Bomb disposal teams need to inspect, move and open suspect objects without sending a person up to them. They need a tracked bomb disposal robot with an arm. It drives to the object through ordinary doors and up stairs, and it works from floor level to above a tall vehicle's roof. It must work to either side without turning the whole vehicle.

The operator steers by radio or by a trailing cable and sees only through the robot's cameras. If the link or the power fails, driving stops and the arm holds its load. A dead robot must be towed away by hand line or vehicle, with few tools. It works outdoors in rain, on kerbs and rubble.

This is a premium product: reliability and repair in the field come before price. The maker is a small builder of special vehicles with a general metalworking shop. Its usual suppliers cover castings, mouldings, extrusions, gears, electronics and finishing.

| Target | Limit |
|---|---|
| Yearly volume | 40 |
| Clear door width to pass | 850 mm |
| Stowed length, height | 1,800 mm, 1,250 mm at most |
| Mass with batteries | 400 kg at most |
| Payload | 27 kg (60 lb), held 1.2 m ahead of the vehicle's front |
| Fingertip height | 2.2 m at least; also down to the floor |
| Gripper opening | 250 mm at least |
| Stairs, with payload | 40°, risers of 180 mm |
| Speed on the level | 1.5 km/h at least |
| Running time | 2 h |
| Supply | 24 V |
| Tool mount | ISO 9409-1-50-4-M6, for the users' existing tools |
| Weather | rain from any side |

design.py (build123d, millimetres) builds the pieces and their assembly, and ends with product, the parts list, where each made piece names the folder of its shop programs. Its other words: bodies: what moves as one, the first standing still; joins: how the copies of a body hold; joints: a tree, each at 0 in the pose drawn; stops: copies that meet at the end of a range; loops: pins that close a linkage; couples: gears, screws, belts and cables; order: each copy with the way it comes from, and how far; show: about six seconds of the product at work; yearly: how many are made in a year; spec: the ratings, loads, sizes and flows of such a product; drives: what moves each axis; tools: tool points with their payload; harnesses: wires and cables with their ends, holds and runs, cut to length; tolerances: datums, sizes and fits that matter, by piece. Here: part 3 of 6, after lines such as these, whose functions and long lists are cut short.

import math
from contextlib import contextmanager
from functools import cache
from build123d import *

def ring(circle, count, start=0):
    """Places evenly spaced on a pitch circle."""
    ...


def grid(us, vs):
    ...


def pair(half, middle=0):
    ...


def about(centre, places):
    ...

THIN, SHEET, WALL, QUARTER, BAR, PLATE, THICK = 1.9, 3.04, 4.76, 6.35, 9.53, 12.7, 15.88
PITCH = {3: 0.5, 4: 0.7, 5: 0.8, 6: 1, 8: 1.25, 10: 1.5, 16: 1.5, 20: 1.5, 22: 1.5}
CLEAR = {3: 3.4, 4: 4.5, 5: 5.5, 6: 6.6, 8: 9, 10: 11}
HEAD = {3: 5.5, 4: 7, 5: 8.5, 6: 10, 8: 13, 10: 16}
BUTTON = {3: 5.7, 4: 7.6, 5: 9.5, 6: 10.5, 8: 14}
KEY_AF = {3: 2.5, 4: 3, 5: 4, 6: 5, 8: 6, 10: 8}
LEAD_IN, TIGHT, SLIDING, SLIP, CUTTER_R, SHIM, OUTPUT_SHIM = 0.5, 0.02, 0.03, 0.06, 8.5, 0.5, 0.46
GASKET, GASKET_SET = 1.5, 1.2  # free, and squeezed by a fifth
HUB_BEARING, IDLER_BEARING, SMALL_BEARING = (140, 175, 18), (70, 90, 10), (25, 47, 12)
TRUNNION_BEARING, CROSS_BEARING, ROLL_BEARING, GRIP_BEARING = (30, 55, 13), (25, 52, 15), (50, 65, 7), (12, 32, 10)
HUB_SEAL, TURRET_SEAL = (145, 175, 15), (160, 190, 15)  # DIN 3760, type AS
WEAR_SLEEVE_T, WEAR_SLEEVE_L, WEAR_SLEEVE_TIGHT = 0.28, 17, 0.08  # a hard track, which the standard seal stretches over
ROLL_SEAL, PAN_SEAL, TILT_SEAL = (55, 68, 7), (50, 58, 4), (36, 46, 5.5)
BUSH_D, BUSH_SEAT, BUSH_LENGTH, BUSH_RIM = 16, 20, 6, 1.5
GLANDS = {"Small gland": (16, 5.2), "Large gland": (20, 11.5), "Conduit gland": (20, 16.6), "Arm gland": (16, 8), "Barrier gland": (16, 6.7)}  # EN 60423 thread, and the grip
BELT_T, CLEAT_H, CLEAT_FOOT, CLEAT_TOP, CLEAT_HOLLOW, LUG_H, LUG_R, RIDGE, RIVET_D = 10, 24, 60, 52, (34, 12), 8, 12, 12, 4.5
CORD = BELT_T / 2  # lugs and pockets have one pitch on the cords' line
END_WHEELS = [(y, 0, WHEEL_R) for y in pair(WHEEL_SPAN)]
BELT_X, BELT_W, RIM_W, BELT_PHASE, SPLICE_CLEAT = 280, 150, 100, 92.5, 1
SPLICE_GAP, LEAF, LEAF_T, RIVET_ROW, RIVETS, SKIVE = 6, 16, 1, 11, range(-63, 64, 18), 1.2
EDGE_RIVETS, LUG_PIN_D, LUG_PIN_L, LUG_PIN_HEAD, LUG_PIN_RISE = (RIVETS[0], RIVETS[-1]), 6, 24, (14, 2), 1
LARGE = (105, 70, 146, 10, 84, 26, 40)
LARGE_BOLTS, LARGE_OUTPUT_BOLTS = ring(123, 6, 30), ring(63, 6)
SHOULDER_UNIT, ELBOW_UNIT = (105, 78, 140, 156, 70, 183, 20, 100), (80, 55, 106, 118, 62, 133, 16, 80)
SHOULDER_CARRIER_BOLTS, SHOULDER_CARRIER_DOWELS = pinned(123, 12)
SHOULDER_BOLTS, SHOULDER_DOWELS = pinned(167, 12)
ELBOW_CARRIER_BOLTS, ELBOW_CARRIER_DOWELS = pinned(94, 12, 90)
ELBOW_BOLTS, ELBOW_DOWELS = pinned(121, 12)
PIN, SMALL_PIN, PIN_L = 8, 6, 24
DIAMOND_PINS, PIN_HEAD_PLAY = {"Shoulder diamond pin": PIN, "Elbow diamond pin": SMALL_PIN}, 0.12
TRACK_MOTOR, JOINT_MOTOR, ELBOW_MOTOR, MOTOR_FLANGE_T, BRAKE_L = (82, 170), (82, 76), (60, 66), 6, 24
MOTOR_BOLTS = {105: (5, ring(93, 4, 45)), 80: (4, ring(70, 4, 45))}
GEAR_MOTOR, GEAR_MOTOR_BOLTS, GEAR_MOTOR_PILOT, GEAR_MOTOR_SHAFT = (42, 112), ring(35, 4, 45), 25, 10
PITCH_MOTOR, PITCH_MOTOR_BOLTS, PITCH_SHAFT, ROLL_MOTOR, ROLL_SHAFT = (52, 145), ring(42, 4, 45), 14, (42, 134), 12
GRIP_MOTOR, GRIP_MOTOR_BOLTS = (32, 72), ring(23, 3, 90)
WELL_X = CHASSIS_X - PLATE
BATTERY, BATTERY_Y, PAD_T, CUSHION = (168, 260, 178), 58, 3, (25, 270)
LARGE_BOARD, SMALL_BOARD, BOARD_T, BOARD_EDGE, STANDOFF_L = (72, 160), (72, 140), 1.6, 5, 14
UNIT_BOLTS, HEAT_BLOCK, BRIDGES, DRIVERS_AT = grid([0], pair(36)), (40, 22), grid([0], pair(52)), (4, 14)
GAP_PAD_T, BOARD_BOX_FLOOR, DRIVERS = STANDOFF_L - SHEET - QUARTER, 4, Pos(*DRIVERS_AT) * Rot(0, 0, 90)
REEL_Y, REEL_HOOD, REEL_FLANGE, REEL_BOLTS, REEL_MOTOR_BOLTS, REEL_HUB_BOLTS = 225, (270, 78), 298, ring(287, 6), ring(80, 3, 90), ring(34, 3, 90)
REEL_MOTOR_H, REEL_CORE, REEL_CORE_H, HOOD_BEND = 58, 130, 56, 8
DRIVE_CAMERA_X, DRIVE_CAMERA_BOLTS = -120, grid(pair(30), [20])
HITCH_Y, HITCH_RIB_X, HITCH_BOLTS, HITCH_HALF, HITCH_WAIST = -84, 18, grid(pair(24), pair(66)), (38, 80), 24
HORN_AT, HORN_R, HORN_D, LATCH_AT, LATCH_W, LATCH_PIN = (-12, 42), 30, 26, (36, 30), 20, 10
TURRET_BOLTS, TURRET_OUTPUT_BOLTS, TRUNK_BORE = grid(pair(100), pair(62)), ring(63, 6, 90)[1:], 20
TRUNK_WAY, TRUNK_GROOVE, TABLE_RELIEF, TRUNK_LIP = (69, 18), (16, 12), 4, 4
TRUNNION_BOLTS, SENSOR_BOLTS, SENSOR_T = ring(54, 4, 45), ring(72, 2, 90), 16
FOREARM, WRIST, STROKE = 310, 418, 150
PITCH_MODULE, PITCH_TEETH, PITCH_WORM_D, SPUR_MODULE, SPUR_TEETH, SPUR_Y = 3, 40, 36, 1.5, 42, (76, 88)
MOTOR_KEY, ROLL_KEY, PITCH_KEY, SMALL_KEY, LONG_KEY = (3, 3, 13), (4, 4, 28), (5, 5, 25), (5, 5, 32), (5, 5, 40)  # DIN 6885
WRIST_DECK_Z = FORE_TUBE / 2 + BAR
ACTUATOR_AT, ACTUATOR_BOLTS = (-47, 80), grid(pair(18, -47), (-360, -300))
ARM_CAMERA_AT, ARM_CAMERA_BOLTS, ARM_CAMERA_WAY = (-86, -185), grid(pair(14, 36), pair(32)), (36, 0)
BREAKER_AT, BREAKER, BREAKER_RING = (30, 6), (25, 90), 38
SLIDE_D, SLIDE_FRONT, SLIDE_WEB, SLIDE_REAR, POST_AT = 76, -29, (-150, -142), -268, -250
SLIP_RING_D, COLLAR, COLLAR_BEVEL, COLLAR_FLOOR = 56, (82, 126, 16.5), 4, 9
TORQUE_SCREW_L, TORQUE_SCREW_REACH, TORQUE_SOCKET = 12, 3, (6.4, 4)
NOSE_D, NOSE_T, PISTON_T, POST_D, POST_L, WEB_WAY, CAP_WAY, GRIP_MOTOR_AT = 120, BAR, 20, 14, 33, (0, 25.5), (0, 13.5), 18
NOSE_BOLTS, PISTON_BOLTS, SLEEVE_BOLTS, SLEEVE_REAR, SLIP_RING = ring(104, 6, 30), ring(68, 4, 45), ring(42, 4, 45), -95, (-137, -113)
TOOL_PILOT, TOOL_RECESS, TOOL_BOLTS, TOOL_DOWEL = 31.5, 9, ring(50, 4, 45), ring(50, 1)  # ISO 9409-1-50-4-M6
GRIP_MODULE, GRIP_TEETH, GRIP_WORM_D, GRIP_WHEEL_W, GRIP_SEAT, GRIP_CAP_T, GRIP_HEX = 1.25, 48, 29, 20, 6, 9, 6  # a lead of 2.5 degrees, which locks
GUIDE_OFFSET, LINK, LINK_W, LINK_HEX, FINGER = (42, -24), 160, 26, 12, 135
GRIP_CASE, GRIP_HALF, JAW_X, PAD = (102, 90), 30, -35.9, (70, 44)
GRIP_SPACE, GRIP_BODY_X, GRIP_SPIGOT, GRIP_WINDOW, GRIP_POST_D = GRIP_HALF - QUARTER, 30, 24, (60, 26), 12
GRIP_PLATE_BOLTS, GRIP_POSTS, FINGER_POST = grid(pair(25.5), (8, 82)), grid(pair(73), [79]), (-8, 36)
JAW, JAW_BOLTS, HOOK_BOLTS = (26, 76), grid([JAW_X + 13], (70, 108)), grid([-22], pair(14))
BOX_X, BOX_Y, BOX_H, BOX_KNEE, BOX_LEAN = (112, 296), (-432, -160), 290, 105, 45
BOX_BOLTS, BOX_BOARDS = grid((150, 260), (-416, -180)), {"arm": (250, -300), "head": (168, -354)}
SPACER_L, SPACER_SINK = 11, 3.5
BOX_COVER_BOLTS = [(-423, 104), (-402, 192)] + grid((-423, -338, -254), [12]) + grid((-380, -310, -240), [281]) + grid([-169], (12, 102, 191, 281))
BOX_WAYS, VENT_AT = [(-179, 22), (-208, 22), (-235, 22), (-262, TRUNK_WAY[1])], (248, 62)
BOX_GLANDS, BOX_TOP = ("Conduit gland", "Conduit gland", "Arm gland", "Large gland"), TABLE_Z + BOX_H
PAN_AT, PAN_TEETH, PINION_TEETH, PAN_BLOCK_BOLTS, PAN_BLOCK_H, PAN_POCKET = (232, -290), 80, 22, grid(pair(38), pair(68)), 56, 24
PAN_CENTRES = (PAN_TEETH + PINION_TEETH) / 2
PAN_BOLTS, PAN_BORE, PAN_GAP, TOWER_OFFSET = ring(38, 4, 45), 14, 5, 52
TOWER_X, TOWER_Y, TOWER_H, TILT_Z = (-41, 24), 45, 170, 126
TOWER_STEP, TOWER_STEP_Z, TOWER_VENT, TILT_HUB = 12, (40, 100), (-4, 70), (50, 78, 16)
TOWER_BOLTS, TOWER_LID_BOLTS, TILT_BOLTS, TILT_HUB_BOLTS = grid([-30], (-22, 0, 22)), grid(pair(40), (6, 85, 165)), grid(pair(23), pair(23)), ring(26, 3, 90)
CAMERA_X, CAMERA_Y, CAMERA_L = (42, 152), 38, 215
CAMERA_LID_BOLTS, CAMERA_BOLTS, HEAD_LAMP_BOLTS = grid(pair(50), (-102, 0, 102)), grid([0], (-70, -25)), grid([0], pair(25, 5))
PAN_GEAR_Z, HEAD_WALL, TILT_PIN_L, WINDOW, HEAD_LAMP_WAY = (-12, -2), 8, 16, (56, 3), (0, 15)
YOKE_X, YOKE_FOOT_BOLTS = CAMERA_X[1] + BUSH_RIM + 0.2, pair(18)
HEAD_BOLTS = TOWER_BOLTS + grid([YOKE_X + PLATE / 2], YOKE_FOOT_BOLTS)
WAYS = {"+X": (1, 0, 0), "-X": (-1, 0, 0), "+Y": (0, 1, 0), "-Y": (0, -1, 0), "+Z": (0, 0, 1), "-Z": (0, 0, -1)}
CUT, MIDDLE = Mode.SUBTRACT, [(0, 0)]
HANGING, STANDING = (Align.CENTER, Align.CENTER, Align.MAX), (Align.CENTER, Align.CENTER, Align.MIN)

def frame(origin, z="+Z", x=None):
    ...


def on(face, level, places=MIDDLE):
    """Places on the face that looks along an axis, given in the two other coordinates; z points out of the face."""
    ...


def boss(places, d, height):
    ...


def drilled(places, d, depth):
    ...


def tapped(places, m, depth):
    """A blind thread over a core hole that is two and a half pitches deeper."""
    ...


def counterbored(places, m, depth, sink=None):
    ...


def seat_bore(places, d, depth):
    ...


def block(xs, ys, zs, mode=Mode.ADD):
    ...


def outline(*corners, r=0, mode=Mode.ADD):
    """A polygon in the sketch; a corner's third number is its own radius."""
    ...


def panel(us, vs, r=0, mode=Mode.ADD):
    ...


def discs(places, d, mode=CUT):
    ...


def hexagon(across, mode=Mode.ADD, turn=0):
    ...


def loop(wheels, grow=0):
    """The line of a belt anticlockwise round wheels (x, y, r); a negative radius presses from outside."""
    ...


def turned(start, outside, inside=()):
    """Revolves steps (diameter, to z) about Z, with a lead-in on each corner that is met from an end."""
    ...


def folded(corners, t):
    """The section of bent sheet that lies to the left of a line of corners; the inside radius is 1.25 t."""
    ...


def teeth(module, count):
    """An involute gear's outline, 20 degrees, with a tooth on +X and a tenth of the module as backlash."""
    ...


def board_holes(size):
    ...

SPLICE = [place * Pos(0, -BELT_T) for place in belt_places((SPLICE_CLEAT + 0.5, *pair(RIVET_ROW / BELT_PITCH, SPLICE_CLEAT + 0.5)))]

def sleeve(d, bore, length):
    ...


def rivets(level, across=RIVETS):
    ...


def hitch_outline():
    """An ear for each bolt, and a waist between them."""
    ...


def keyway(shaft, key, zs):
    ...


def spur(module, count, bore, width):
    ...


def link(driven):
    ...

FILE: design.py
def make_guide_link():
    return link(False)


def make_finger_plate():
    """About its drive pin. Two make a finger, with a post and the jaw between them."""
    x, y = GUIDE_OFFSET
    with BuildPart() as p:
        with BuildSketch():
            outline((JAW_X, FINGER), (JAW_X, 50, 5), (-18, -12, 12), (x + 6, y - 24, 14), (x + 24, y + 6, 14), (10, 45, 20), (JAW_X + JAW[0], FINGER), r=2)
            discs([(0, 0), GUIDE_OFFSET], BUSH_SEAT)
            discs(JAW_BOLTS, CLEAR[6])
            discs([FINGER_POST], CLEAR[4])
        extrude(amount=QUARTER)
    return p.part


def make_finger_jaw():
    with BuildPart() as p:
        with BuildSketch():
            panel((JAW_X, JAW_X + JAW[0]), (FINGER - JAW[1], FINGER), 2)
        extrude(amount=GRIP_SPACE, both=True)
        tapped(on("+Z", GRIP_SPACE, JAW_BOLTS) + on("-Z", -GRIP_SPACE, JAW_BOLTS), 6, 13)
        tapped(on("+Y", FINGER, HOOK_BOLTS), 5, 13)
    return p.part


def make_finger_pad():
    with BuildPart() as p:
        with BuildSketch():
            RectangleRounded(*PAD, 4)
        extrude(amount=PAD_T)
    return p.part


def make_finger_hook():
    """A stainless claw for door handles and straps."""
    with BuildPart() as p:
        with BuildSketch():
            outline((-34, -40), (44, -28), (44, 40), (14, 40), (-30, 27), (-68, 4), (-66, -2), (-34, -2), r=2)
            discs(HOOK_BOLTS, CLEAR[5])
            discs(grid([32], (-16, 4, 24)), 9)
        extrude(amount=WALL)
    return p.part


# ---------------------------------------------------------------- side box and camera head

def box_corners(inset=0):
    front, rear, top = BOX_Y[0] + inset, BOX_Y[1] - inset, BOX_H - inset
    return [(rear, inset), (rear, top), (front + BOX_LEAN - inset / 5, top), (front, BOX_KNEE), (front, inset)]


def make_box_shell():
    with BuildPart() as p:
        with BuildSketch(Plane.YZ.offset(BOX_X[0] + WALL)):
            folded(box_corners()[1:], WALL)
        extrude(amount=BOX_X[1] - QUARTER - BOX_X[0] - WALL)
        drilled(on("+Z", BOX_H, [PAN_AT]), PAN_SEAL[1], WALL)
        drilled(on("+Z", BOX_H, about(PAN_AT, PAN_BLOCK_BOLTS)), CLEAR[5], WALL)
        drilled(on("-Y", BOX_Y[0], [VENT_AT]), 22.5, WALL)
    return p.part


def make_box_back():
    with BuildPart() as p:
        with BuildSketch():
            panel((BOX_X[0] + WALL, BOX_X[1] - QUARTER), (0, BOX_H - WALL))
        extrude(amount=WALL)
    return p.part


def box_side():
    rear, top, brow, knee, foot = box_corners()
    outline((*rear, 0), (*top, 0), brow, knee, (*foot, 0), r=2.25 * WALL)


def make_box_wall():
    with BuildPart() as p:
        with BuildSketch():
            box_side()
            for piece, at in zip(BOX_GLANDS, BOX_WAYS):
                discs([at], GLANDS[piece][0])
        extrude(amount=WALL)
    return p.part


def box_frame(t, hole):
    with BuildPart() as p:
        with BuildSketch():
            box_side()
            outline(*box_corners(19), r=8, mode=CUT)
            discs(BOX_COVER_BOLTS, hole)
        extrude(amount=t)
    return p.part


def make_box_rim():
    return box_frame(QUARTER, 4)


def make_box_gasket():
    return box_frame(GASKET, CLEAR[4])


def make_box_cover():
    with BuildPart() as p:
        with BuildSketch():
            box_side()
            discs(BOX_COVER_BOLTS, CLEAR[4])
        extrude(amount=SHEET)
    return p.part


def make_box_floor():
    with BuildPart() as p:
        with BuildSketch():
            panel((BOX_X[0] + WALL, BOX_X[1] - QUARTER), (BOX_Y[0] + WALL, BOX_Y[1] - WALL))
            discs(BOX_BOLTS, 6)
        extrude(amount=QUARTER)
        counterbored(on("-Z", 0, about(BOX_BOARDS["arm"], board_holes(LARGE_BOARD)) + about(BOX_BOARDS["head"], board_holes(SMALL_BOARD))), 3, QUARTER, SPACER_SINK)
    return p.part


PAN_UNITS = grid([0], pair(PAN_CENTRES))


def make_pan_block():
    """Hangs under the box's roof, at z = 0; the gears lie in its pocket."""
    with BuildPart() as p:
        with BuildSketch():
            RectangleRounded(96, 160, 8)
        extrude(amount=-PAN_POCKET - 8)
        boss(on("-Z", -PAN_POCKET), 58, PAN_BLOCK_H - PAN_POCKET)
        with BuildSketch():
            Circle(43)
            SlotCenterToCenter(2 * PAN_CENTRES, 48, rotation=90)
        extrude(amount=-PAN_POCKET, mode=CUT)
        seat_bore(on("+Z", -PAN_POCKET) + on("-Z", -PAN_BLOCK_H), SMALL_BEARING[1] - TIGHT, SMALL_BEARING[2])
        Hole(21)
        tapped(on("+Z", 0, PAN_BLOCK_BOLTS), 5, 14)
        drilled(on("+Z", -PAN_POCKET, PAN_UNITS), GEAR_MOTOR_PILOT, 8)
        drilled(on("+Z", -PAN_POCKET, [b for at in PAN_UNITS for b in about(at, GEAR_MOTOR_BOLTS)]), CLEAR[4], 8)
    return p.part


def make_pan_spindle():
    top, end = WALL + PAN_GAP, -PAN_BLOCK_H - 13
    with BuildPart() as p:
        turned(end, [(SMALL_BEARING[0] + TIGHT / 2, -PAN_POCKET), (31, PAN_GEAR_Z[0]), (50, top)])
        with BuildSketch(Plane.XY.offset(PAN_GEAR_Z[0])):
            teeth(1, PAN_TEETH)
        extrude(amount=PAN_GEAR_Z[1] - PAN_GEAR_Z[0])
        Hole(PAN_BORE / 2)
        tapped(on("+Z", top, PAN_BOLTS), 5, 12)
    return p.part


def make_pan_pinion():
    with BuildPart() as p:
        add(spur(1, PINION_TEETH, GEAR_MOTOR_SHAFT, PAN_GEAR_Z[1] - PAN_GEAR_Z[0]))
        keyway(GEAR_MOTOR_SHAFT, MOTOR_KEY, pair(20))
    return p.part


def head_plate(t, hole):
    with BuildPart() as p:
        with BuildSketch():
            outline((TOWER_X[0], -TOWER_Y), (TOWER_X[1], -TOWER_Y), (YOKE_X + PLATE, -30), (YOKE_X + PLATE, 30), (TOWER_X[1], TOWER_Y), (TOWER_X[0], TOWER_Y), r=3)
            discs(about((TOWER_OFFSET, 0), PAN_BOLTS) + HEAD_BOLTS, CLEAR[5])
            discs([hole], PAN_BORE)
        extrude(amount=t)
    return p.part


def make_head_base():
    """The wires pass from the spindle to the tower in a blind groove."""
    with BuildPart() as p:
        add(head_plate(PLATE, (TOWER_OFFSET, 0)))
        with BuildSketch(Plane.XY.offset(PLATE)):
            with Locations((TOWER_OFFSET / 2, 0)):
                SlotCenterToCenter(TOWER_OFFSET, PAN_BORE + 3)
        extrude(amount=2 - PLATE, mode=CUT)
        counterbored(on("-Z", 0, HEAD_BOLTS), 5, PLATE)
    return p.part


def make_head_cover():
    """Bedded in sealant over the groove; its only wire hole lies under the tower."""
    return head_plate(THIN, (0, 0))


def tower_outline():
    """Its front steps out, half way up."""
    (low, high), front = TOWER_STEP_Z, TOWER_Y + TOWER_STEP
    outline((-TOWER_Y, 0), (TOWER_Y, 0), (TOWER_Y, low - TOWER_STEP / 2, CUTTER_R), (front, low), (front, high), (TOWER_Y, high + TOWER_STEP / 2, CUTTER_R), (TOWER_Y, TOWER_H), (-TOWER_Y, TOWER_H), r=3)


def make_tilt_hub():
    """Shrouds the tilt shaft and its seal; the motor's screws draw it against the tower."""
    bore, d, length = TILT_HUB
    with BuildPart() as p:
        turned(0, [(d, length)], [(bore, length)])
        drilled(on("+Z", length, TILT_BOLTS), 4, length)
    return p.part


def make_tilt_tower():
    """Open toward +Z, which is the robot's left; y up."""
    deep = TOWER_X[1] - TOWER_X[0]
    with BuildPart() as p:
        with BuildSketch():
            tower_outline()
            discs([(0, TILT_Z)], 38)
        extrude(amount=deep)
        with BuildSketch(Plane.XY.offset(HEAD_WALL)):
            panel(pair(TOWER_Y - 9), (14, TOWER_H - 8), CUTTER_R)
        extrude(amount=deep, mode=CUT)
        drilled(on("+Z", HEAD_WALL, about((0, TILT_Z), TILT_BOLTS)), CLEAR[4], HEAD_WALL)
        drilled(on("+X", TOWER_Y + TOWER_STEP, [(TOWER_VENT[1], TOWER_X[1] - TOWER_VENT[0])]), 22, TOWER_STEP + 9)
        tapped(on("+Z", deep, TOWER_LID_BOLTS), 4, 9)
        tapped(on("-Y", 0, [(y, TOWER_X[1] - x) for x, y in TOWER_BOLTS]), 5, 9)
        drilled(on("-Y", 0, [(0, TOWER_X[1])]), PAN_BORE, 14)
    return p.part


def make_tower_gasket():
    with BuildPart() as p:
        with BuildSketch():
            tower_outline()
            panel(pair(TOWER_Y - 10), (14, TOWER_H - 10), CUTTER_R, CUT)
            discs(TOWER_LID_BOLTS, CLEAR[4])
        extrude(amount=GASKET)
    return p.part


def make_tower_lid():
    with BuildPart() as p:
        with BuildSketch():
            tower_outline()
            discs(TOWER_LID_BOLTS, CLEAR[4])
        extrude(amount=SHEET)
    return p.part


def make_head_yoke():
    with BuildPart() as p:
        with BuildSketch():
            outline((-30, 0), (30, 0), (30, TOWER_H - 8, 20), (-30, TOWER_H - 8, 20))
            discs([(0, TILT_Z)], BUSH_SEAT)
        extrude(amount=PLATE)
        tapped(on("-Y", 0, grid(YOKE_FOOT_BOLTS, [PLATE / 2])), 5, 11)
    return p.part


def make_tilt_pin():
    return sleeve(BUSH_D - SLIP, CLEAR[6], TILT_PIN_L)


def make_camera_case():
    """About the tilt axis: open toward +Z, the lens looks along -Y."""
    half = (CAMERA_X[1] - CAMERA_X[0]) / 2
    with BuildPart() as p:
        with BuildSketch():
            RectangleRounded(2 * half, CAMERA_L, 6)
        extrude(amount=CAMERA_Y, both=True)
        with BuildSketch(Plane.XY.offset(HEAD_WALL - CAMERA_Y)):
            RectangleRounded(2 * (half - HEAD_WALL) - 2, CAMERA_L - 2 * HEAD_WALL, 12)
        extrude(amount=2 * CAMERA_Y, mode=CUT)
        tapped(on("+Z", CAMERA_Y, CAMERA_LID_BOLTS), 4, 9)
        drilled(on("-Z", -CAMERA_Y, CAMERA_BOLTS), CLEAR[4], HEAD_WALL)
        drilled(on("-Y", -CAMERA_L / 2), WINDOW[0] + 0.2, WINDOW[1])
        drilled(on("-Y", -CAMERA_L / 2), WINDOW[0] - 8, HEAD_WALL)
        drilled(on("-X", -half, TILT_HUB_BOLTS), CLEAR[4], HEAD_WALL + 1)
        drilled(on("-X", -half), 12, HEAD_WALL + 1)
        drilled(on("+X", half), 6, HEAD_WALL + 1)
    return p.part


def make_camera_gasket():
    wide = CAMERA_X[1] - CAMERA_X[0]
    with BuildPart() as p:
        with BuildSketch():
            RectangleRounded(wide, CAMERA_L, 6)
            RectangleRounded(wide - 20, CAMERA_L - 20, 12, mode=CUT)
            discs(CAMERA_LID_BOLTS, CLEAR[4])
        extrude(amount=GASKET)
    return p.part

def make_camera_lid():
    with BuildPart() as p:
        with BuildSketch():
            RectangleRounded(CAMERA_X[1] - CAMERA_X[0], CAMERA_L, 6)
            discs(CAMERA_LID_BOLTS + HEAD_LAMP_BOLTS, CLEAR[4])
            discs([HEAD_LAMP_WAY], 9)
        extrude(amount=SHEET)
    return p.part


# ---------------------------------------------------------------- bought parts

@cache
def make_screw(m, length):
    with BuildPart() as p:
        boss(on("-Z", 0), m, length)
        boss(on("+Z", 0), HEAD[m], m)
        with BuildSketch(Plane.XY.offset(m)):
            hexagon(KEY_AF[m])
        extrude(amount=-0.55 * m, mode=CUT)
    return p.part


@cache
def make_button_screw(m, length):
    with BuildPart() as p:
        boss(on("-Z", 0), m, length)
        Cone(BUTTON[m] / 2, 0.45 * m, 0.55 * m, align=STANDING)
        with BuildSketch(Plane.XY.offset(0.55 * m)):
            hexagon(0.62 * m)
        extrude(amount=-0.35 * m, mode=CUT)
    return p.part


def make_hex_bolt(m, across, height, length):
    with BuildPart() as p:
        boss(on("-Z", 0), m, length)
        with BuildSketch():
            hexagon(across)
        extrude(amount=height)
    return p.part


def plain_ring(bore, d, length):
    with BuildPart() as p:
        boss(on("+Z", 0), d, length)
        if bore:
            Hole(bore / 2)
    return p.part


def make_slip_ring():
    """The stator floats on its rotor; a screw's tip, free in its socket, keeps it from turning."""
    length = SLIP_RING[1] - SLIP_RING[0]
    with BuildPart() as p:
        add(plain_ring(36.1, SLIP_RING_D, length))
        drilled(on("-Y", -SLIP_RING_D / 2, [(0, length / 2)]), *TORQUE_SOCKET)
    return p.part


def make_stud(m, length):
    with BuildPart() as p:
        boss(on("-Z", 0), m, length)
    return p.part


def make_nut(m, across, height):
    with BuildPart() as p:
        with BuildSketch():
            hexagon(across)
            discs(MIDDLE, m)
        extrude(amount=height)
    return p.part


def make_key(width, height, length):
    with BuildPart() as p:
        with BuildSketch(Plane.YZ.offset(-0.6 * height)):
            SlotOverall(length, width, rotation=90)
        extrude(amount=height)
    return p.part


def make_inner_ring(bore, d, width):
    return plain_ring(bore, bore + (d - bore) / 3, width)


def make_outer_ring(bore, d, width):
    return plain_ring(bore + (d - bore) / 3 + 0.1, d, width)


def make_seal(bore, d, width):
    with BuildPart() as p:
        with BuildSketch(Plane.XZ):
            outline((bore / 2, 0), (d / 2, 0), (d / 2, width), (d / 2 - 2, width), (d / 2 - 2, 2), (bore / 2 + 2, 2), (bore / 2 + 2, width - 2), (bore / 2, width - 2))
        revolve(axis=Axis.Z)
    return p.part


def make_wear_sleeve(seal):
    return plain_ring(seal[0] - WEAR_SLEEVE_TIGHT, seal[0] + 2 * WEAR_SLEEVE_T, WEAR_SLEEVE_L)


def make_sleeved_seal(seal):
    return make_seal(seal[0] + 2 * WEAR_SLEEVE_T, *seal[1:])


def make_bush():
    with BuildPart() as p:
        boss(on("-Z", 0), BUSH_SEAT, BUSH_LENGTH)
        boss(on("+Z", 0), BUSH_SEAT + 4, BUSH_RIM)
        Hole(BUSH_D / 2)
    return p.part


def make_shaft_collar():
    with BuildPart() as p:
        turned(0, [(31, 1), (42, 12)], [(SMALL_BEARING[0], 12)])
        drilled(*COLLAR_MOUNT)
    return p.part


def make_gland(m, bore):
    with BuildPart() as p:
        boss(on("-Z", 0), m, 8)
        with BuildSketch():
            hexagon(m + 4)
        extrude(amount=4)
        boss(on("+Z", 4), m + 3, GLAND_H - 4)
        chamfer(edges().sort_by(Axis.Z)[-1], 2.5)
        drilled(on("-Z", -8), max(bore, m - 6), GLAND_H - 4)
        Hole(bore / 2)
    return p.part


def make_drain_valve():
    """Its head lies between the chassis sides, above their lower edges."""
    with BuildPart() as p:
        boss(on("-Z", 0), 16, 4.5)
        with BuildSketch():
            hexagon(22)
        extrude(amount=5)
        drilled(on("-Z", -4.5), 10, 7)
        drilled(on("+Z", 5, ring(6.5, 4)), 3, 3)
    return p.part


def make_standoff():
    with BuildPart() as p:
        boss(on("+Z", 0), 4.2 + 2 * TIGHT, STANDOFF_L)
        drilled(on("+Z", STANDOFF_L), 3, 9)
    return p.part


def make_gap_pad():
    with BuildPart() as p:
        Box(*HEAT_BLOCK, GAP_PAD_T, align=STANDING)
    return p.part


def make_lacing():
    """Two leaves, each riveted to one end of a belt, and the hinge between them; pulling its pin opens the belt."""
    hinge = SPLICE[0]
    with BuildPart() as p:
        with BuildSketch():
            add(hinge * Face.make_rect(2 * LEAF, CLEAT_H))
            add(Face(loop(END_WHEELS, BELT_T + LEAF_T)), mode=Mode.INTERSECT)
            add(Face(loop(END_WHEELS, BELT_T)), mode=CUT)
            with Locations(hinge * Pos(0, CORD / 2 + 0.5)):
                SlotCenterToCenter(CORD - 1, SPLICE_GAP - 0.5, rotation=90)
        extrude(amount=BELT_W / 2 - 3, both=True)
        boss(rivets(-0.5, RIVETS[1:-1]), 7.5, 2.5)
        boss([rivet * FLIP for rivet in rivets(-0.5, RIVETS[1:-1])], RIVET_D, BELT_T + 0.4)
        drilled(rivets(-2 * LEAF_T, EDGE_RIVETS), RIVET_D, 3 * LEAF_T)
    return p.part


def headed_pin(d, length, head):
    with BuildPart() as p:
        boss(on("-Z", 0), d, length)
        boss(on("+Z", 0), *head)
        chamfer(edges().sort_by(Axis.Z)[-1], head[1] / 2)
    return p.part


def make_lacing_plate():
    """Lies in the skived inner face; the rivets squeeze the cords between it and the leaf."""
    with BuildPart() as p:
        block(pair(LEAF - RIVET_ROW), (BELT_T - LEAF_T - 0.1, BELT_T - 0.1), pair(BELT_W / 2 - 3))
        drilled(on("-Y", 0, grid([0], RIVETS)), RIVET_D, BELT_T)
    return p.part


def make_v_ring():
    """Free: it is stretched 4% onto its shaft, and its lip is pushed back 0.8."""
    shaft, d, width = TILT_SEAL
    bore = 0.96 * shaft
    with BuildPart() as p:
        with BuildSketch(Plane.XZ):
            outline((bore / 2, 1.5), (shaft / 2 + 2, 1.5), (d / 2 - 1, -0.8), (d / 2, -0.8), (shaft / 2 + 2, 2.5), (d / 2 - 1, 3), (d / 2 - 1, width), (bore / 2, width))
        revolve(axis=Axis.Z)
    return p.part


def make_tool_socket():
    with BuildPart() as p:
        turned(-8, [(16, 0), (20, 4), (15, 18)])
    return p.part


def make_tie_mount():
    """The wires lie along X over its bridge."""
    with BuildPart() as p:
        block(pair(9.5), pair(9.5), (0, 2))
        block(pair(5), pair(3), (2, TIE_H))
        block(pair(2.6), pair(3), (2, TIE_H - 1.5), CUT)
    return p.part


def socket(place, pins):
    """The mouth of a Micro-Fit header."""
    with Locations(place):
        Box(1.5 * pins + 1.3, 7.3, 6.5, align=HANGING, mode=CUT)


def motor_mount(size):
    """The threads for the motor behind a reducer."""
    m, bolts = MOTOR_BOLTS[size[0]]
    return on("-Z", -size[1], bolts), m, 12


def make_reducer_case():
    body, length, flange, thick, output = LARGE[:5]
    with BuildPart() as p:
        turned(-length, [(body - TIGHT, 0), (flange, thick)], [(40, 4 - length), (output - 15, 0), (output + 0.2, thick)])
        drilled(on("+Z", thick, LARGE_BOLTS), CLEAR[8], thick)
        drilled(*motor_mount(LARGE))
    return p.part


def make_reducer_sun(size, end=None):
    """The first sun, which the motor's maker presses onto its shaft; in a cycloidal unit, with the input shaft behind it."""
    top = 20.5 - size[1]
    with BuildPart() as p:
        turned(5 - size[1], [(38, top + 2), (20, end)] if end else [(38, top)], [(26 - TIGHT, top), (0, end)] if end else [(26 - TIGHT, top)])
    return p.part


def make_reducer_output():
    _, length, _, _, output, height, pilot = LARGE
    with BuildPart() as p:
        turned(21 - length, [(output - 15.2, 0.1), (output, height), (pilot - SLIP, height + 4)])
        drilled(*OUTPUT_MOUNT)
    return p.part


def make_diamond_pin(d):
    """A round shank under z = 0; above it four flats leave two lands, on Y."""
    with BuildPart() as p:
        Cylinder(d / 2, PIN_L / 2, align=HANGING)
        with BuildSketch():
            Circle((d - PIN_HEAD_PLAY) / 2)
            Polygon((0.4 * d, 0), (0, 0.7 * d), (-0.4 * d, 0), (0, -0.7 * d), align=None, mode=Mode.INTERSECT)
        extrude(amount=PIN_L / 2)
    return p.part


def make_standing_carrier(size, mount, dowels, pin):
    """Shoulder and elbow: the carrier stands, and the case turns round it."""
    stage, back, carrier, _, length = size[:5]
    with BuildPart() as p:
        turned(-back, [(stage - SLIP, 0), (carrier, length - 8.5)], [(40, length - 8.5)])
        drilled(*mount)
        drilled(on("-Z", 0, dowels), pin, PIN_L / 2 + 1)
        drilled(*motor_mount(size))
    return p.part


def make_turning_case(size, mount, dowels, pin):
    _, _, carrier, case, length, flange, thick, pilot = size
    with BuildPart() as p:
        turned(4, [(case, length - thick), (flange, length), (pilot - SLIP, length + 4)], [(carrier + 0.2, length - 8), (0, length + 4)])
        drilled(*mount)
        drilled(on("+Z", length, dowels), pin, PIN_L / 2 + 1)
    return p.part


def make_hollow_output():
    """Its guard tube keeps the cables off the motor's shaft, and its lip stands above the water in the table's groove."""
    with BuildPart() as p:
        add(make_reducer_output())
        boss(on("-Z", 0), TRUNK_BORE - 1, LARGE[1] + MOTOR_FLANGE_T + JOINT_MOTOR[1] + BRAKE_L)
        boss(on("+Z", LARGE[5] + 4), TRUNK_BORE - 1, TRUNK_LIP)
        Hole(TRUNK_BORE / 2 - 1.5)
    return p.part


def make_motor(motor, size):
    (d, length), (m, bolts) = motor, MOTOR_BOLTS[size[0]]
    with BuildPart() as p:
        turned(-length - MOTOR_FLANGE_T, [(d, -MOTOR_FLANGE_T), (size[0] - 2, 0), (40 - SLIP, 3)], [(26.1, -length + 2), (0.7 * d + 1, -10), (26.1, 3)])
        block((-d / 2 - 0.5, 3 - d / 2), pair(10), (-length, 24 - length))
        drilled(on("+Z", 0, bolts), CLEAR[m], MOTOR_FLANGE_T)
    return p.part


def make_rotor(motor, bore=0):
    d, length = motor
    with BuildPart() as p:
        turned(-length - BRAKE_L, [(26, -length + 2.2), (0.7 * d, -10.2), (26, 20)], [(bore, 20)])
    return p.part


def make_brake(motor, bore=0):
    d, length = motor
    end = -length - MOTOR_FLANGE_T
    with BuildPart() as p:
        turned(end - BRAKE_L, [(d - 4, end)], [(bore, end - BRAKE_L + 4), (27, end)])
    return p.part


def make_gear_motor(motor, shaft, mount):
    d, length = motor
    with BuildPart() as p:
        turned(-length, [(d - 4 if d > GEAR_MOTOR[0] else d - 2, -0.45 * length), (d, 0), (GEAR_MOTOR_PILOT - SLIP, 3)], [(0, -20), (16.2, -16.9), (shaft + SLIP, 3)])
        drilled(*mount)
    return p.part


def make_gear_motor_shaft(shaft=GEAR_MOTOR_SHAFT, key=MOTOR_KEY, length=31):
    with BuildPart() as p:
        turned(-19.9, [(16, -17), (shaft - TIGHT, length)])
        with Locations((shaft / 2, 0, length - 1 - key[2] / 2)):
            add(make_key(*key))
    return p.part


def make_grip_motor():
    with BuildPart() as p:
        turned(-GRIP_MOTOR[1], [(GRIP_MOTOR[0], 0), (13 - SLIP, 2)], [(0, -15), (7.1, 2)])
        drilled(*GRIP_MOTOR_MOUNT)
    return p.part


def make_grip_motor_shaft():
    with BuildPart() as p:
        boss(on("+Z", -14.9), 7, 17)
        with BuildSketch():
            hexagon(GRIP_HEX)
        extrude(amount=GRIP_MOTOR_AT - TOOL_RECESS - 0.2)
        chamfer(faces().sort_by(Axis.Z)[-1].edges(), 1)
    return p.part


def make_tilt_motor():
    with BuildPart() as p:
        block(pair(28), pair(28), (-4, 0))
        boss(on("-Z", 0), 52, 24)
        block((8, 17), (-34, -15), (-22, -6))
        boss(on("-Y", -30, [(20, -14)]), 24, 60)
        drilled(on("+Z", 0), 16.1, 24)
        drilled(on("+Z", 0, TILT_BOLTS), CLEAR[4], 4)
    return p.part


def make_tilt_motor_shaft():
    with BuildPart() as p:
        turned(-24, [(16, 0.2), (36, TILT_REACH)], [(11, TILT_REACH)])
        drilled(*TILT_MOUNT)
    return p.part


def make_reel_motor():
    with BuildPart() as p:
        turned(0, [(96, 44)], [(0, 20), (20.1, 44)])
        drilled(*REEL_MOTOR_MOUNT)
    return p.part


def make_reel_motor_shaft():
    with BuildPart() as p:
        turned(20.1, [(20, 44.2), (46, REEL_MOTOR_H), (20 - SLIP, REEL_MOTOR_H + 4)])
        drilled(*REEL_HUB_MOUNT)
    return p.part


def make_angle_sensor():
    with BuildPart() as p:
        with BuildSketch():
            SlotOverall(84, 14, rotation=90)
            discs(SENSOR_BOLTS, CLEAR[4])
        extrude(amount=3)
        boss(on("+Z", 0), 60, SENSOR_T)
        Hole(19.05)
    return p.part


def make_sensor_rotor():
    return plain_ring(TRUNNION_BEARING[0] - 0.15, 38, SENSOR_T)


def make_actuator():
    """About the end of its rod."""
    sole = WRIST_DECK_Z - ACTUATOR_AT[1]
    with BuildPart() as p:
        block(pair(23.5), (sole, sole + 5), (-252, -18))
        block(pair(8), (sole, 0), (-252, -18))
        boss(on("-Z", -18), 25, 234)
        block(pair(20), (sole, 52), (-252, -226))
        boss(on("+Z", -226, [(0, 33)]), 34, 100)
        drilled(on("+Z", -18), 16.1, 200)
        drilled(on("+Y", sole + 5, [(x - ACTUATOR_AT[0], -y - WRIST - SLIDE_FRONT) for x, y in ACTUATOR_BOLTS]), CLEAR[6], 5)
    return p.part


def make_actuator_rod():
    with BuildPart() as p:
        boss(on("-Z", 0), 16, 215)
        drilled(*ROD_MOUNT)
    return p.part


def make_battery_cushion():
    """As the batteries squeeze it; it takes up the scatter of their cases."""
    with BuildPart() as p:
        Box(*CUSHION, WELL_X - BATTERY[0] / 2, align=STANDING)
    return p.part


def make_battery():
    wide, long, high = BATTERY
    with BuildPart() as p:
        with BuildSketch():
            RectangleRounded(wide, long, 6)
        extrude(amount=high)
        for y in pair(long / 2):
            block((22, wide / 2), pair(36, y), (high - TERMINAL_DROP, high), CUT)
            with Locations((-46, 0.55 * y, high)):  # a sunk carrying handle
                Box(48, 90, 34, align=HANGING, mode=CUT)
                Box(14, 90, 8, align=HANGING)
        boss(on("+Z", high - TERMINAL_DROP, BATTERY_POSTS), 6, 14)
    return p.part


def switchgear(wide, high, studs=(), sockets=()):
    with BuildPart() as p:
        with BuildSketch():
            RectangleRounded(wide, 86, 5)
        extrude(amount=high)
        if studs:
            boss(on("+Z", high, studs), 6, 12)
        for at, pins in sockets:
            socket(Pos(*at, high), pins) if pins > 1 else boss([Pos(*at, high)], 6.35, 2)
        drilled(*UNIT_MOUNT)
    return p.part


def make_main_fuse():
    return switchgear(34, FUSE_H, POWER_STUDS)


def make_contactor():
    return switchgear(50, CONTACTOR_H, POWER_STUDS, [(COIL_SOCKET, 4)])


def make_distributor():
    return switchgear(100, DISTRIBUTOR_H, BUS_STUDS)


def make_radio():
    return switchgear(70, RADIO_H, sockets=[(RADIO_SOCKET, 8), (TETHER_SOCKET, 2), (AERIAL_SOCKET, 1)])


def make_isolator():
    """Its neck passes the wall from inside."""
    with BuildPart() as p:
        block(pair(22), pair(22), (-ISOLATOR_H, 0))
        boss(on("+Z", 0), 22, 12)
        block(pair(10), pair(3.5), (12, 32))
        boss(on("-Z", -ISOLATOR_H, ISOLATOR_STUDS), 6, 12)
    return p.part


def make_stop_button():
    """Its 22 mm neck passes the wall from outside."""
    with BuildPart() as p:
        turned(-SWITCH_DEPTH, [(20, -12), (22, 0), (30, 18), (40, 28)])
    return p.part


def make_vent_cap():
    with BuildPart() as p:
        turned(-12, [(22, 0), (50, 12), (40, 22)])
    return p.part


def make_charge_socket():
    """With its cap on."""
    with BuildPart() as p:
        turned(-CHARGE_DEPTH, [(20, -12), (22, 0), (32, 3), (28, 14)])
    return p.part


def make_aerial():
    with BuildPart() as p:
        turned(-14, [(12, 0), (24, 20), (16, 70), (9, 240)])
    return p.part


def make_pintle_hook():
    """A forged horn on a waisted base; the latch is pinned between its cheeks. y up, z forward."""
    sweep, horn = 190, Pos(0, *HORN_AT) * frame((0, 0, 0), "-X", "-Z") * Rot(0, 0, 10)
    with BuildPart() as p:
        with BuildSketch():
            hitch_outline()
            discs(HITCH_BOLTS, CLEAR[10])
        extrude(amount=10)
        with BuildSketch(Plane.XY.offset(10)):
            SlotOverall(104, 34, rotation=90)
        extrude(amount=16)
        fillet(edges().group_by(Axis.Z)[-1], 9)
        with BuildSketch(Plane.YZ):
            add(Face(loop([(*LATCH_AT, 19), (14, 12, 6), (49, 12, 6)])))
        cheeks = extrude(amount=LATCH_W / 2 + 12, both=True, mode=Mode.PRIVATE)
        add(cheeks.fillet(4, cheeks.edges() - cheeks.edges().filter_by(Axis.X)))
        block(pair(LATCH_W / 2 + 0.3), (LATCH_AT[0] - 24, HITCH_HALF[1]), (13, 60), CUT)
        boss(on("+X", -LATCH_W / 2 - 20, [LATCH_AT]), LATCH_PIN, LATCH_W + 40)
        add(horn * Solid.revolve(Plane.XZ * Pos(HORN_R, 0) * Face(Wire.make_circle(HORN_D / 2 - 1)), sweep, Axis.Z))
        with Locations(horn * Rot(0, 0, sweep) * Pos(HORN_R, 0)):
            Sphere(HORN_D / 2)
    return p.part


def make_pintle_latch():
    """Shut on the horn's tip; its thumb piece stands up."""
    (y, z), knee = LATCH_AT, (LATCH_AT[0] - 3, 62, 11)
    with BuildPart() as p:
        with BuildSketch(Plane.YZ):
            for ends in ([(y, z, 14), knee], [knee, (19.5, 70, 8)], [(y, z + 4, 10), (y + 36, z + 10, 5)]):
                add(Face(loop(ends)))
            discs([LATCH_AT], LATCH_PIN + 0.2)
        extrude(amount=LATCH_W / 2, both=True)
    return p.part


def make_window_breaker():
    d, length = BREAKER
    with BuildPart() as p:
        with BuildSketch(Plane.XZ):
            outline((0, -length / 2), (3, 8 - length / 2), (d / 2, 20 - length / 2), (d / 2, length / 2, 3), (0, length / 2))
        revolve(axis=Axis.Z)
    return p.part


def make_thumb_screw():
    with BuildPart() as p:
        turned(-THUMB_SCREW_L, [(6, 0), (12, 10), (24, 15)])
    return p.part


def make_drive_camera():
    """Hangs from the deck's front edge."""
    with BuildPart() as p:
        block(pair(48), (-48, 0), (-84, 12))
        fillet(edges(), 4)
        block(pair(44), (-10, 30), (0, 5))
        drilled(on("+Z", 5, DRIVE_CAMERA_BOLTS), CLEAR[5], 5)
        block(pair(40), (-49, -47), (-74, -8), CUT)
        block(pair(17), (-49.5, -47), (0, 6))
    return p.part


def make_arm_camera():
    with BuildPart() as p:
        block(pair(57), (-75, 60), (14, 72))
        fillet(edges().filter_by(Axis.Y), 5)
        block(pair(62), (-92, 60), (72, 76))
        block(pair(21, ARM_CAMERA_WAY[0]), pair(42), (0, 20))
        boss(on("-Y", -75, [(20, 44)]), 50, 10)
        drilled(on("-Y", -85, [(20, 44)]), 42, 6)
        boss(on("-Y", -75, [(-32, 44)]), 30, 5)
        drilled(*ARM_CAMERA_MOUNT)
    return p.part


def make_grip_camera():
    with BuildPart() as p:
        turned(-9, [(16, 0), (30, 25)], [(0, 22), (22, 25)])
    return p.part


def make_arm_lamp():
    with BuildPart() as p:
        boss(on("+Z", -11), 12, 11)
        boss(on("+Z", 0), 22, 12)
        boss(on("-X", 45, [(0, 32)]), 44, 65)
        boss(on("-X", -12, [(0, 32)]), 54, 22)
        drilled(on("-X", -34, [(0, 32)]), 46, 3)
    return p.part


def make_head_lamp():
    with BuildPart() as p:
        block(pair(25), (-42, 38), (0, 32))
        fillet(edges().filter_by(Axis.Y).group_by(Axis.Z)[-1], 12)
        drilled(on("-Y", -42, [(0, 16)]), 24, 3)
        drilled(*HEAD_LAMP_MOUNT)
    return p.part


def make_zoom_camera():
    back = HEAD_WALL - CAMERA_Y
    with BuildPart() as p:
        block(pair(25), (-82, -18), (back, 26))
        boss(on("-Y", -82), 46, 15)
        drilled(*ZOOM_MOUNT)
        socket(ZOOM_SOCKET, 4)
    return p.part


def make_board(size):
    with BuildPart() as p:
        with BuildSketch():
            Rectangle(*size)
            discs(board_holes(size), 3.2)
        extrude(amount=BOARD_T)
    return p.part


GLAND_H, TERMINAL_DROP, SWITCH_DEPTH, FUSE_H, CONTACTOR_H, DISTRIBUTOR_H, RADIO_H, TIE_H = 22, 22, 42, 24, 48, 34, 30, 5.5
THUMB_SCREW_L, CHARGE_DEPTH, ISOLATOR_H, ISOLATOR_STUDS, BUS_STUDS, COIL_SOCKET = 16, 18, 28, grid([0], pair(12)), grid(pair(25), [-22]), (0, 0)
RADIO_SOCKET, TETHER_SOCKET, AERIAL_SOCKET, ZOOM_SOCKET = (-8, 24), (16, -28), (18, 0), on("+Y", -18, [(12, 0)])[0]
BATTERY_POSTS, POWER_STUDS = grid([55], pair(BATTERY[1] / 2 - 16)), grid([0], pair(26))
TILT_REACH = CAMERA_X[0] - TOWER_X[1] + HEAD_WALL
GEAR_MOTOR_MOUNT, GRIP_MOTOR_MOUNT = (on("+Z", 0, GEAR_MOTOR_BOLTS), 4, 10), (on("+Z", 0, GRIP_MOTOR_BOLTS), 3, 7)
PITCH_MOTOR_MOUNT, OUTPUT_MOUNT = (on("+Z", 0, PITCH_MOTOR_BOLTS), 5, 11), (on("+Z", LARGE[5], LARGE_OUTPUT_BOLTS), 10, 20)
SHOULDER_MOUNTS = (on("-Z", 0, SHOULDER_CARRIER_BOLTS), 8, 16), (on("+Z", SHOULDER_UNIT[4], SHOULDER_BOLTS), 8, 18.5)
ELBOW_MOUNTS = (on("-Z", 0, ELBOW_CARRIER_BOLTS), 6, 15), (on("+Z", ELBOW_UNIT[4], ELBOW_BOLTS), 6, 14)
REEL_MOTOR_MOUNT, REEL_HUB_MOUNT = (on("-Z", 0, REEL_MOTOR_BOLTS), 5, 10), (on("+Z", REEL_MOTOR_H, REEL_HUB_BOLTS), 5, 12)
TILT_MOUNT, ROD_MOUNT, UNIT_MOUNT = (on("+Z", TILT_REACH, TILT_HUB_BOLTS), 4, 10), (on("+Z", 0), 6, 14), (on("-Z", 0, UNIT_BOLTS), 5, 11)
ARM_CAMERA_MOUNT, HEAD_LAMP_MOUNT = (on("-Z", 0, ARM_CAMERA_BOLTS), 5, 10), (on("-Z", 0, HEAD_LAMP_BOLTS), 4, 9)
ZOOM_MOUNT, COLLAR_MOUNT = (on("-Z", HEAD_WALL - CAMERA_Y, CAMERA_BOLTS), 4, 10), (on("+X", 21, [(0, 6.5)]), 6, 10)


# ---------------------------------------------------------------- parts list

OLIVE, DARK, SOOT, BLACK, STEEL = "#4d4e40 paint", "#3a3b38 paint", "#202124 paint", "black paint", "steel"
AL, AL_SHEET, AL_HARD = "aluminium 6061-T6", "aluminium 5052-H32", "aluminium 7075-T6"
PIECES = {}


def made(material, finish, names):
    for name in names.split(", "):
        PIECES[name] = {"folder": name.lower().replace(" ", "_"), "material": material, "finish": finish}


def threads(places, m, depth, male=False):
    return [{"male": male, "d": m, "pitch": PITCH.get(m, 1.5), "from": list(p.position), "to": list((p * Pos(0, 0, -depth)).position)} for p in places]


def bought(name, what, grams, finish=STEEL, material="steel", mount=None, stud=None):
    PIECES[name] = {"bought": what, "grams": grams, "finish": finish, "material": material}
    if mount or stud:
        PIECES[name]["threads"] = threads(*mount) if mount else threads(on("+Z", 0), *stud, male=True)


made(AL, OLIVE, "Chassis side, Side frame, Outrigger, Battery stop, Turret deck, Brace upright, Brace gusset, Body rim, Body lid, Guide bracket, Axle housing, Wheel hub, Idler hub, Shoe post, Cross tube, "
     "Rear tube, Cable duct, Nose beam, Hitch rib, Hitch pad, Pedestal, Turret housing, Turret table, Table block, Shoulder gear case, Shoulder motor case, Shoulder can, Elbow can, "
     "Loop clamp, Arm tube, Shoulder yoke tube, Elbow yoke tube, Yoke plate, Shoulder drive cheek, Shoulder free cheek, Elbow drive cheek, Elbow free cheek, Elbow case, Forearm tube, "
     "Forearm flange, Pitch case, Pitch cover, Worm cap, Cheek pad, Wrist tube, Wrist deck, Camera hood, Front pad, Board box, Nose ring, Wrist collar, "
     "Grip case, Grip plate, Grip post, Grip cap, Drive link, Guide link, Finger plate, Finger jaw, "
     "Boom bracket, Boom post, Box rim, Box floor, Head base, Tilt tower, Head yoke, Camera case")
made(AL_SHEET, OLIVE, "Belly, Riser, Deck strap, Loop ear, Body tub, Side panel, Reel hood, Wrist cover, Board box lid, Box shell, Box back, Box wall, Box cover, Head cover, Tower lid, Camera lid")
made(AL_HARD, OLIVE, "Drive plate, Stub cap, Trunnion, Wrist cheek")
made(AL_HARD, "aluminium", "Boom rod")
made(AL_SHEET, "aluminium", "Lamp bracket")
made(AL, DARK, "Drive sprocket, Idler sprocket, Stub spacer")
made(AL, SOOT, "Boom clamp, Boom tie, Boom tip, Tilt hub")
made(AL_HARD, DARK, "Stub axle")
made(AL, "aluminium", "Battery clamp, Heat block, Reel core, Reel cheek, Pan block, Grip pilot, Roll spacer, Slide")
made("stainless steel 303", "stainless steel", "Lashing stud, Roll sleeve, Cable post, Finger pin, Pan spindle, Tilt pin")
made("stainless steel 304", "stainless steel", "Output shim, Finger hook")
made("alloy steel 42CrMo4", STEEL, "Pitch worm, Grip worm, Cross shaft, Motor gear, Worm gear, Sleeve cap, Wheel shaft")
made("phosphor bronze", "bronze", "Pan pinion")
made("acetal (POM)", "black plastic", "Front guide, Rear guide")
made("HDPE", "black plastic", "Track shoe")
made("rubber NR", "#2c2e33 rubber", "Track belt")
made("rubber CR", "black rubber", "Battery pad, Lid gasket, Box gasket, Board box gasket, Tower gasket, Camera gasket, Finger pad")
PIECES["Battery stop"]["threads"] = threads(on("+Z", PLATE), 8, PLATE)
made("FR4", "green plastic", "Drive board, Servo board, Control board")
made(AL, OLIVE, "Deck sill, Plug box")
made(AL_SHEET, OLIVE, "Plug box lid")
made("rubber CR", "black rubber", "Plug box gasket")
made(AL, "aluminium", "Eccentric, Cover block")
made(AL, DARK, "Index plate")

for name, what, grams in [("Hub", "ball bearing 61828-2RS", 900), ("Idler", "ball bearing 61814-2RS", 140), ("Turret", "tapered roller bearing LL428349/LL428310", 1300),
                          ("Worm", "tapered roller bearing 30204", 125), ("Trunnion", "ball bearing 6006-2RS", 115), ("Roll", "ball bearing 61810-2RS", 50),
                          ("Cross", "ball bearing 6205-2RS", 128), ("Grip", "angular contact ball bearing 7201 B-2RS, 40 degrees", 36)]:
    bought(name + " bearing inner", what, 0.4 * grams)
    bought(name + " bearing outer", what, 0.6 * grams)
PIECES["Small bearing inner"] = PIECES["Small bearing outer"] = {"bought": "BEARING 6005"}
for name, size in [("Hub", HUB_SEAL), ("Turret", TURRET_SEAL), ("Roll", ROLL_SEAL), ("Pan", PAN_SEAL)]:
    bought(name + " seal", "radial shaft seal {}x{}x{} with dust lip".format(*size), round(size[1] * size[2] / 20), "black rubber", "rubber NBR")
for name, size in [("Hub", HUB_SEAL), ("Turret", TURRET_SEAL)]:
    bought(name + " wear sleeve", f"shaft wear sleeve for {size[0]} mm, stainless, ground and hard coated to 80 HRC", round(size[0] / 8), "stainless steel")

# Watts, ratio, size, grams of the motor and of the reducer, the motor's encoder, and the reducer; 3,000 rpm at 24 V.
# The track's gears pass 92%, the others 60 to 65%. The cycloidal units hold their own main bearings and seal.
LARGE_DRIVES = {
    "Track": (800, 100, LARGE, 5400, 3600, "encoder", "two-stage planetary reducer 105 mm, 250 N m, 400 peak"),
    "Turret": (100, 1800, LARGE, 2200, 4200, "multi-turn absolute encoder", "hollow-shaft strain wave reducer size 32, 281 N m, 484 peak, 160:1 behind an 11.25:1 planetary"),
    "Shoulder": (250, 2400, SHOULDER_UNIT, 2500, 10300, "encoder", "cycloidal reducer size 60, 1,500 N m, 80:1 behind a 30:1 planetary"),
    "Elbow": (150, 1800, ELBOW_UNIT, 1200, 4700, "encoder", "cycloidal reducer size 25, 612 N m, 90:1 behind a 20:1 planetary")}
MOUNTS = {"Shoulder": SHOULDER_MOUNTS, "Elbow": ELBOW_MOUNTS}
for name, (watts, ratio, size, motor_g, reducer_g, encoder, gears) in LARGE_DRIVES.items():
    motor, reducer = f"{'hollow-shaft ' * (name == 'Turret')}DC motor 24 V {watts} W with spring brake and {encoder}", f"{gears}, {ratio}:1 in all"
    standing, turning = MOUNTS.get(name, (None, OUTPUT_MOUNT))
    bought(name + " motor", motor, 0.55 * motor_g, BLACK)
    bought(name + " rotor", motor, 0.3 * motor_g, "copper")
    bought(name + " brake", motor, 0.15 * motor_g, "zinc steel")
    bought(name + " reducer", reducer, 0.55 * reducer_g, "blackened steel", mount=motor_mount(size))
    PIECES[name + " reducer"]["threads"] += threads(*standing) if standing else []
    bought(name + " sun", reducer, 70 if size == LARGE else 3 * size[1])
    bought(name + " output", reducer, 0.45 * reducer_g - PIECES[name + " sun"]["grams"], OLIVE if standing else STEEL, mount=turning)
for name, what, grams, shaft_g, mount, shaft_mount in [
        ("Pitch motor", "planetary gear motor 24 V 100 W 110:1, 25 N m, with spring brake", 1500, 70, PITCH_MOTOR_MOUNT, None),
        ("Roll motor", "planetary gear motor 24 V 40 W 540:1, 20 N m, with spring brake and Hall counter", 900, 55, GEAR_MOTOR_MOUNT, None),
        ("Pan motor", "planetary gear motor 24 V 10 W 230:1, 2 N m", 550, 30, GEAR_MOTOR_MOUNT, None), ("Pan sensor", "five-turn potentiometer 10k, servo flange", 100, 30, GEAR_MOTOR_MOUNT, None),
        ("Grip motor", "planetary gear motor 24 V 35 W 130:1, 5.5 N m, with two-wire Hall counter and hardened 6 mm hexagon shaft", 330, 7, GRIP_MOTOR_MOUNT, None),
        ("Tilt motor", "worm gear motor 24 V 8 W, 5 N m, hollow shaft, with potentiometer", 420, 100, None, TILT_MOUNT),
        ("Reel motor", "flat gear motor 24 V 30 W, 4 N m, with clutch and tether slip ring", 1100, 200, REEL_MOTOR_MOUNT, REEL_HUB_MOUNT)]:
    bought(name, what, grams - shaft_g, BLACK, mount=mount)
    bought(name + " shaft", what, shaft_g, mount=shaft_mount)
bought("Pitch wheel", f"throated worm wheel, module {PITCH_MODULE}, {PITCH_TEETH} teeth, aluminium bronze, with hexagon bore", 1980, "bronze", "bronze")
bought("Grip wheel", f"throated worm wheel, module {GRIP_MODULE}, {GRIP_TEETH} teeth, aluminium bronze, bored and keyed", 500, "bronze", "bronze")
bought("Angle sensor", "hollow-shaft potentiometer 10k, 30 mm bore", 50, "blue plastic", "PA6")
bought("Sensor rotor", "hollow-shaft potentiometer 10k, 30 mm bore", 8, "black plastic", "PA6")  # a sprung hub that pushes on by hand
bought("Actuator", "lead screw actuator 24 V 50 W, 1000 N, 150 mm stroke, with potentiometer", 800, "aluminium", "aluminium")
bought("Actuator rod", "lead screw actuator 24 V 50 W, 1000 N, 150 mm stroke, with potentiometer", 160, mount=ROD_MOUNT)
bought("Slip ring", "through-bore slip ring 20 mm, 4 ways 5 A", 110, BLACK, "aluminium")
bought("Slip ring rotor", "through-bore slip ring 20 mm, 4 ways 5 A", 40, "aluminium", "aluminium")
bought("Battery", "sealed lead-acid battery 12 V 65 Ah with carrying handles", 20500, "dark grey plastic", "ABS")
bought("Battery cushion", "self-adhesive closed-cell foam strip 25 x 5 x 270", 5, "black rubber", "EPDM foam")
bought("Main fuse", "time-lag fuse 90 A 32 V in its holder, with a 20 A fused charging way", 120, "black plastic", "PA6", UNIT_MOUNT)
bought("Contactor", "contactor 150 A, coil 24 V, with a 5 A fused tap on its live side and a 5 A fused auxiliary contact", 430, "black plastic", "PA6", UNIT_MOUNT)
bought("Distributor", "fused distribution block 24 V, eight ways with negative bus", 300, "black plastic", "PA6", UNIT_MOUNT)
bought("Radio", "data, audio and video transceiver 12 V 8 W, radio and tether", 280, "aluminium", "aluminium", UNIT_MOUNT)
bought("Stop button", "emergency stop button 22 mm, 24 V 5 A", 60, "red plastic", "PA6", stud=(22, 12))
bought("Isolator", "battery isolator switch 22 mm, 24 V 150 A", 110, "black plastic", "PA6", (on("+Z", 12), 22, 12, True))
bought("Vent cap", "breather vent M22", 35, "black plastic", "PA6", stud=(22, 12))
bought("Charge socket", "sealed charging socket M22, 24 V 20 A, with cap", 45, "black plastic", "PA6", stud=(22, 12))
bought("Panel nut", "panel nut M22x1.5", 10, mount=(on("+Z", 5), 22, 5))
bought("Stud nut", "panel nut M12x1.5", 6, mount=(on("+Z", 5), 12, 5))
bought("Aerial", "whip aerial 2.4 GHz, stud mount", 90, "black plastic", "ABS", stud=(12, 14))
bought("Pintle hook", "pintle hook 2 t with latch, four bolts", 1500, "blackened steel")
bought("Pintle latch", "pintle hook 2 t with latch, four bolts", 200, "blackened steel")  # locked by its pin
bought("Window breaker", "spring-loaded window breaker 25 x 90", 180, "blackened steel")
bought("Thumb screw", f"knurled thumb screw DIN 464 M6x{THUMB_SCREW_L}", 28, "stainless steel", stud=(6, THUMB_SCREW_L))
bought("Drive camera", "sealed drive camera 12 V 3 W with loudspeaker and microphone", 520, "#1b1c22 paint", "aluminium")
bought("Arm camera", "sealed zoom camera 12 V 5 W with sun shield", 1100, OLIVE, "aluminium", ARM_CAMERA_MOUNT)
bought("Grip camera", "bullet camera 12 V 1 W", 60, "aluminium", "aluminium", stud=(16, 9))
bought("Arm lamp", "LED spot lamp 12 V 5 W, stud mount", 190, "aluminium", "aluminium", stud=(12, 11))
bought("Head lamp", "LED spot lamp 12 V 5 W", 160, OLIVE, "aluminium", HEAD_LAMP_MOUNT)
bought("Zoom camera", "zoom block camera 12 V 4 W", 260, BLACK, "aluminium", ZOOM_MOUNT)
bought("Window", "glass disc 56 x 3", 18, "clear", "glass")
bought("Bush", "flanged bronze bush 16x20x7.5", 9, "bronze", "bronze")
bought("Large washer", "washer ISO 7093 M10", 12)
bought("Link washer", "washer ISO 7093 M8", 6)
bought("Tilt seal", "V-ring seal for a 36 mm shaft", 3, "black rubber", "rubber NBR")
bought("Blanking plug", "sealed blanking plug M20", 5, "black plastic", "PA6", stud=(20, 8))
bought("Board spacer", f"threaded spacer M3x{SPACER_L}", 1.5, "brass", "brass", (on("+Z", SPACER_L), 3, SPACER_L))
bought("Long key", "parallel key DIN 6885 5x5x40", 8)
bought("Standoff", f"blind self-clinching standoff M3x{STANDOFF_L}", 1, mount=(on("+Z", STANDOFF_L), 3, 9))  # its head sinks into the sheet
bought("Thick gap pad", "thermal gap pad 40x22x5, 5 W/mK", 12, "grey rubber", "rubber CR")
bought("Turret shim", "laminated shim 140x150x0.8", 9)  # peeled to set the tapered bearings
bought("Worm shim", "laminated shim 40x47x0.8", 2)  # peeled to set the tapered bearings
bought("Grip shim", "laminated shim 26x32x0.8", 1)  # peeled to set the angular contact bearings
bought("Guide tube", "close-wound spring cable guard 20x12x330", 330, "blackened steel")
bought("Lacing", "hinged belt lacing 144 long with its pin and rivets, 33 kN a metre", 75, "blackened steel")
bought("Edge rivet", "stainless belt rivet 4.5 x 11", 2, "stainless steel")
bought("Lug pin", f"flat-headed aluminium pin {LUG_PIN_D} x {LUG_PIN_L}", 3, "aluminium", "aluminium")  # stiffens the belt where it overhangs its sprockets
bought("Lacing plate", "inner clamp plate for a hinged belt lacing 144 long", 10, "blackened steel")
bought("Trunk seal", "cable feed-through 17 x 12 with sealing lips, potted round the single wires", 3, "black rubber", "rubber CR")
bought("Drain valve", "one-way umbrella drain valve M16", 12, "stainless steel", stud=(16, 4.5))
bought("Small key", "parallel key DIN 6885 5x5x32", 6)
bought("Shaft collar", "set screw collar 25 mm", 75, mount=COLLAR_MOUNT)
bought("Tool socket", "sealed panel socket M12 8-way with leads and cap", 25, stud=(16, 8))
bought("Tie mount", "bonded cable tie mount 19 x 19", 1.3, "black plastic", "PA6")
bought("Grommet", "cable grommet 9 x 4.5", 1, "black rubber", "rubber CR")
for name, (m, bore) in GLANDS.items():
    kind = {"Conduit gland": "conduit fitting", "Barrier gland": "barrier gland, potted round single wires,"}.get(name, "cable gland")
    bought(name, f"{kind} M{m}, closed on {bore} mm", m - 3, "black plastic", "PA6", stud=(m, 8))
for name, d in DIAMOND_PINS.items():
    bought(name, f"diamond locating pin, hardened and ground: shank {d} m6, relieved head {d - PIN_HEAD_PLAY:g}, each {PIN_L // 2} long", d * d / 8)
for name, what in [("Yoke dowel", "ISO2338 12x24"), ("Battery rod", "ROD M8x385"), ("Battery nut", "ISO4032 M8"), ("Case dowel", "ISO2338 6x24"),
                   ("Tool dowel", "ISO2338 6x14"), ("Disconnect bolt", "ISO4017 M6x20"), ("Set screw", "ISO4026 M6x8"), ("Torque screw", f"ISO4026 M6x{TORQUE_SCREW_L}")]:
    PIECES[name] = {"bought": what}


# ---------------------------------------------------------------- assembly, step by step

# Screws and nuts are class 10.9, set with a medium threadlocker, which also seals the through threads.
# Each range is the joint's own: in folded poses the arm meets the body sooner.
# Housing faces without a cut gasket take flange sealant; gears and worms are packed with grease.
PLACES, BODIES, JOINS, BENCHES = {}, {"chassis": []}, [], [[]]
JOINTS, COUPLES, DRIVES = [], [], []
HERE = Location()


def point(place, *xyz):
    return [round(v, 3) for v in (place * Pos(*xyz)).position]


def heading(place, way="+Z"):
    return [round(v, 5) for v in (place * Pos(*WAYS.get(way, way))).position - place.position]


def copy(piece, body, place):
    PLACES.setdefault(piece, []).append(place)
    name = f"{piece}-{len(PLACES[piece])}"
    BODIES.setdefault(body, []).append(name)
    return name

def step(names, place, way, travel):
    """The way in is one direction or a list of moves, in the frame of the place."""
    how = {"path": [heading(place, move) for move in way]} if isinstance(way, list) else way if isinstance(way, dict) else {"from": heading(place, way), "travel": travel}
    BENCHES[-1].append({"put": names, **how})


def put(piece, body, place=HERE, way="+Z", travel=150, **joins):
    name = copy(piece, body, place)
    step([name], place, way, travel)
    JOINS.extend([name, other, how] for how, others in joins.items() for other in ([others] if isinstance(others, str) else others))
    return name


def put_all(piece, body, places, travel=60, **joins):
    names = [copy(piece, body, place) for place in places]
    step(names, places[0], "+Z", travel)
    JOINS.extend([name, other, how] for how, other in joins.items() for name in names)
    return names


def put_unit(parts, place, way="+Z", travel=150, turn=0):
    """The parts of one bought unit, as (piece, body); the last may stand turned."""
    names = [copy(piece, body, place * Rot(0, 0, turn * (piece == parts[-1][0]))) for piece, body in parts]
    step(names, place, way, travel)
    return names


@contextmanager
def group(name, place=HERE, way="+Z", travel=300):
    BENCHES.append([])
    yield
    steps = BENCHES.pop()
    BENCHES[-1].append({"group": name, "steps": steps})
    step(["@" + name], place, way, travel)


def screws(m, length, body, place, spots, button=False, aside=None):
    """aside: the move that brings them to their holes, in the frame of the place."""
    piece = f"{'Button screw' if button else 'Screw'} M{m}x{length}"
    PIECES[piece] = {"bought": f"{'ISO7380' if button else 'ISO4762'} M{m}x{length}", "finish": "zinc steel"}
    names = put_all(piece, body, [place * spot for spot in spots], length + 5)
    if aside:
        BENCHES[-1][-1] = {"put": names, "path": [heading(place * spots[0], (0, 0, length + 8)), heading(place, aside)]}


def bearing(kind, inner_body, outer_body, place, way, shaft, seat, fit="press"):
    """Without a shaft to press on, the inner ring is clamped between shoulders. The large ones slide on, and a medium retaining compound keeps them from creeping."""
    inner, outer = put_unit([(kind + " bearing inner", inner_body), (kind + " bearing outer", outer_body)], place, way)
    JOINS.extend([[inner, shaft, fit]] * bool(shaft) + [[outer, seat, "press"]])


def dowels(body, place, face, level, spots, into):
    """Half their length stands on each side of a joint face."""
    put_all("Case dowel", body, [up(place * spot, -PIN_L / 2) for spot in on(face, level, spots)], press=into)
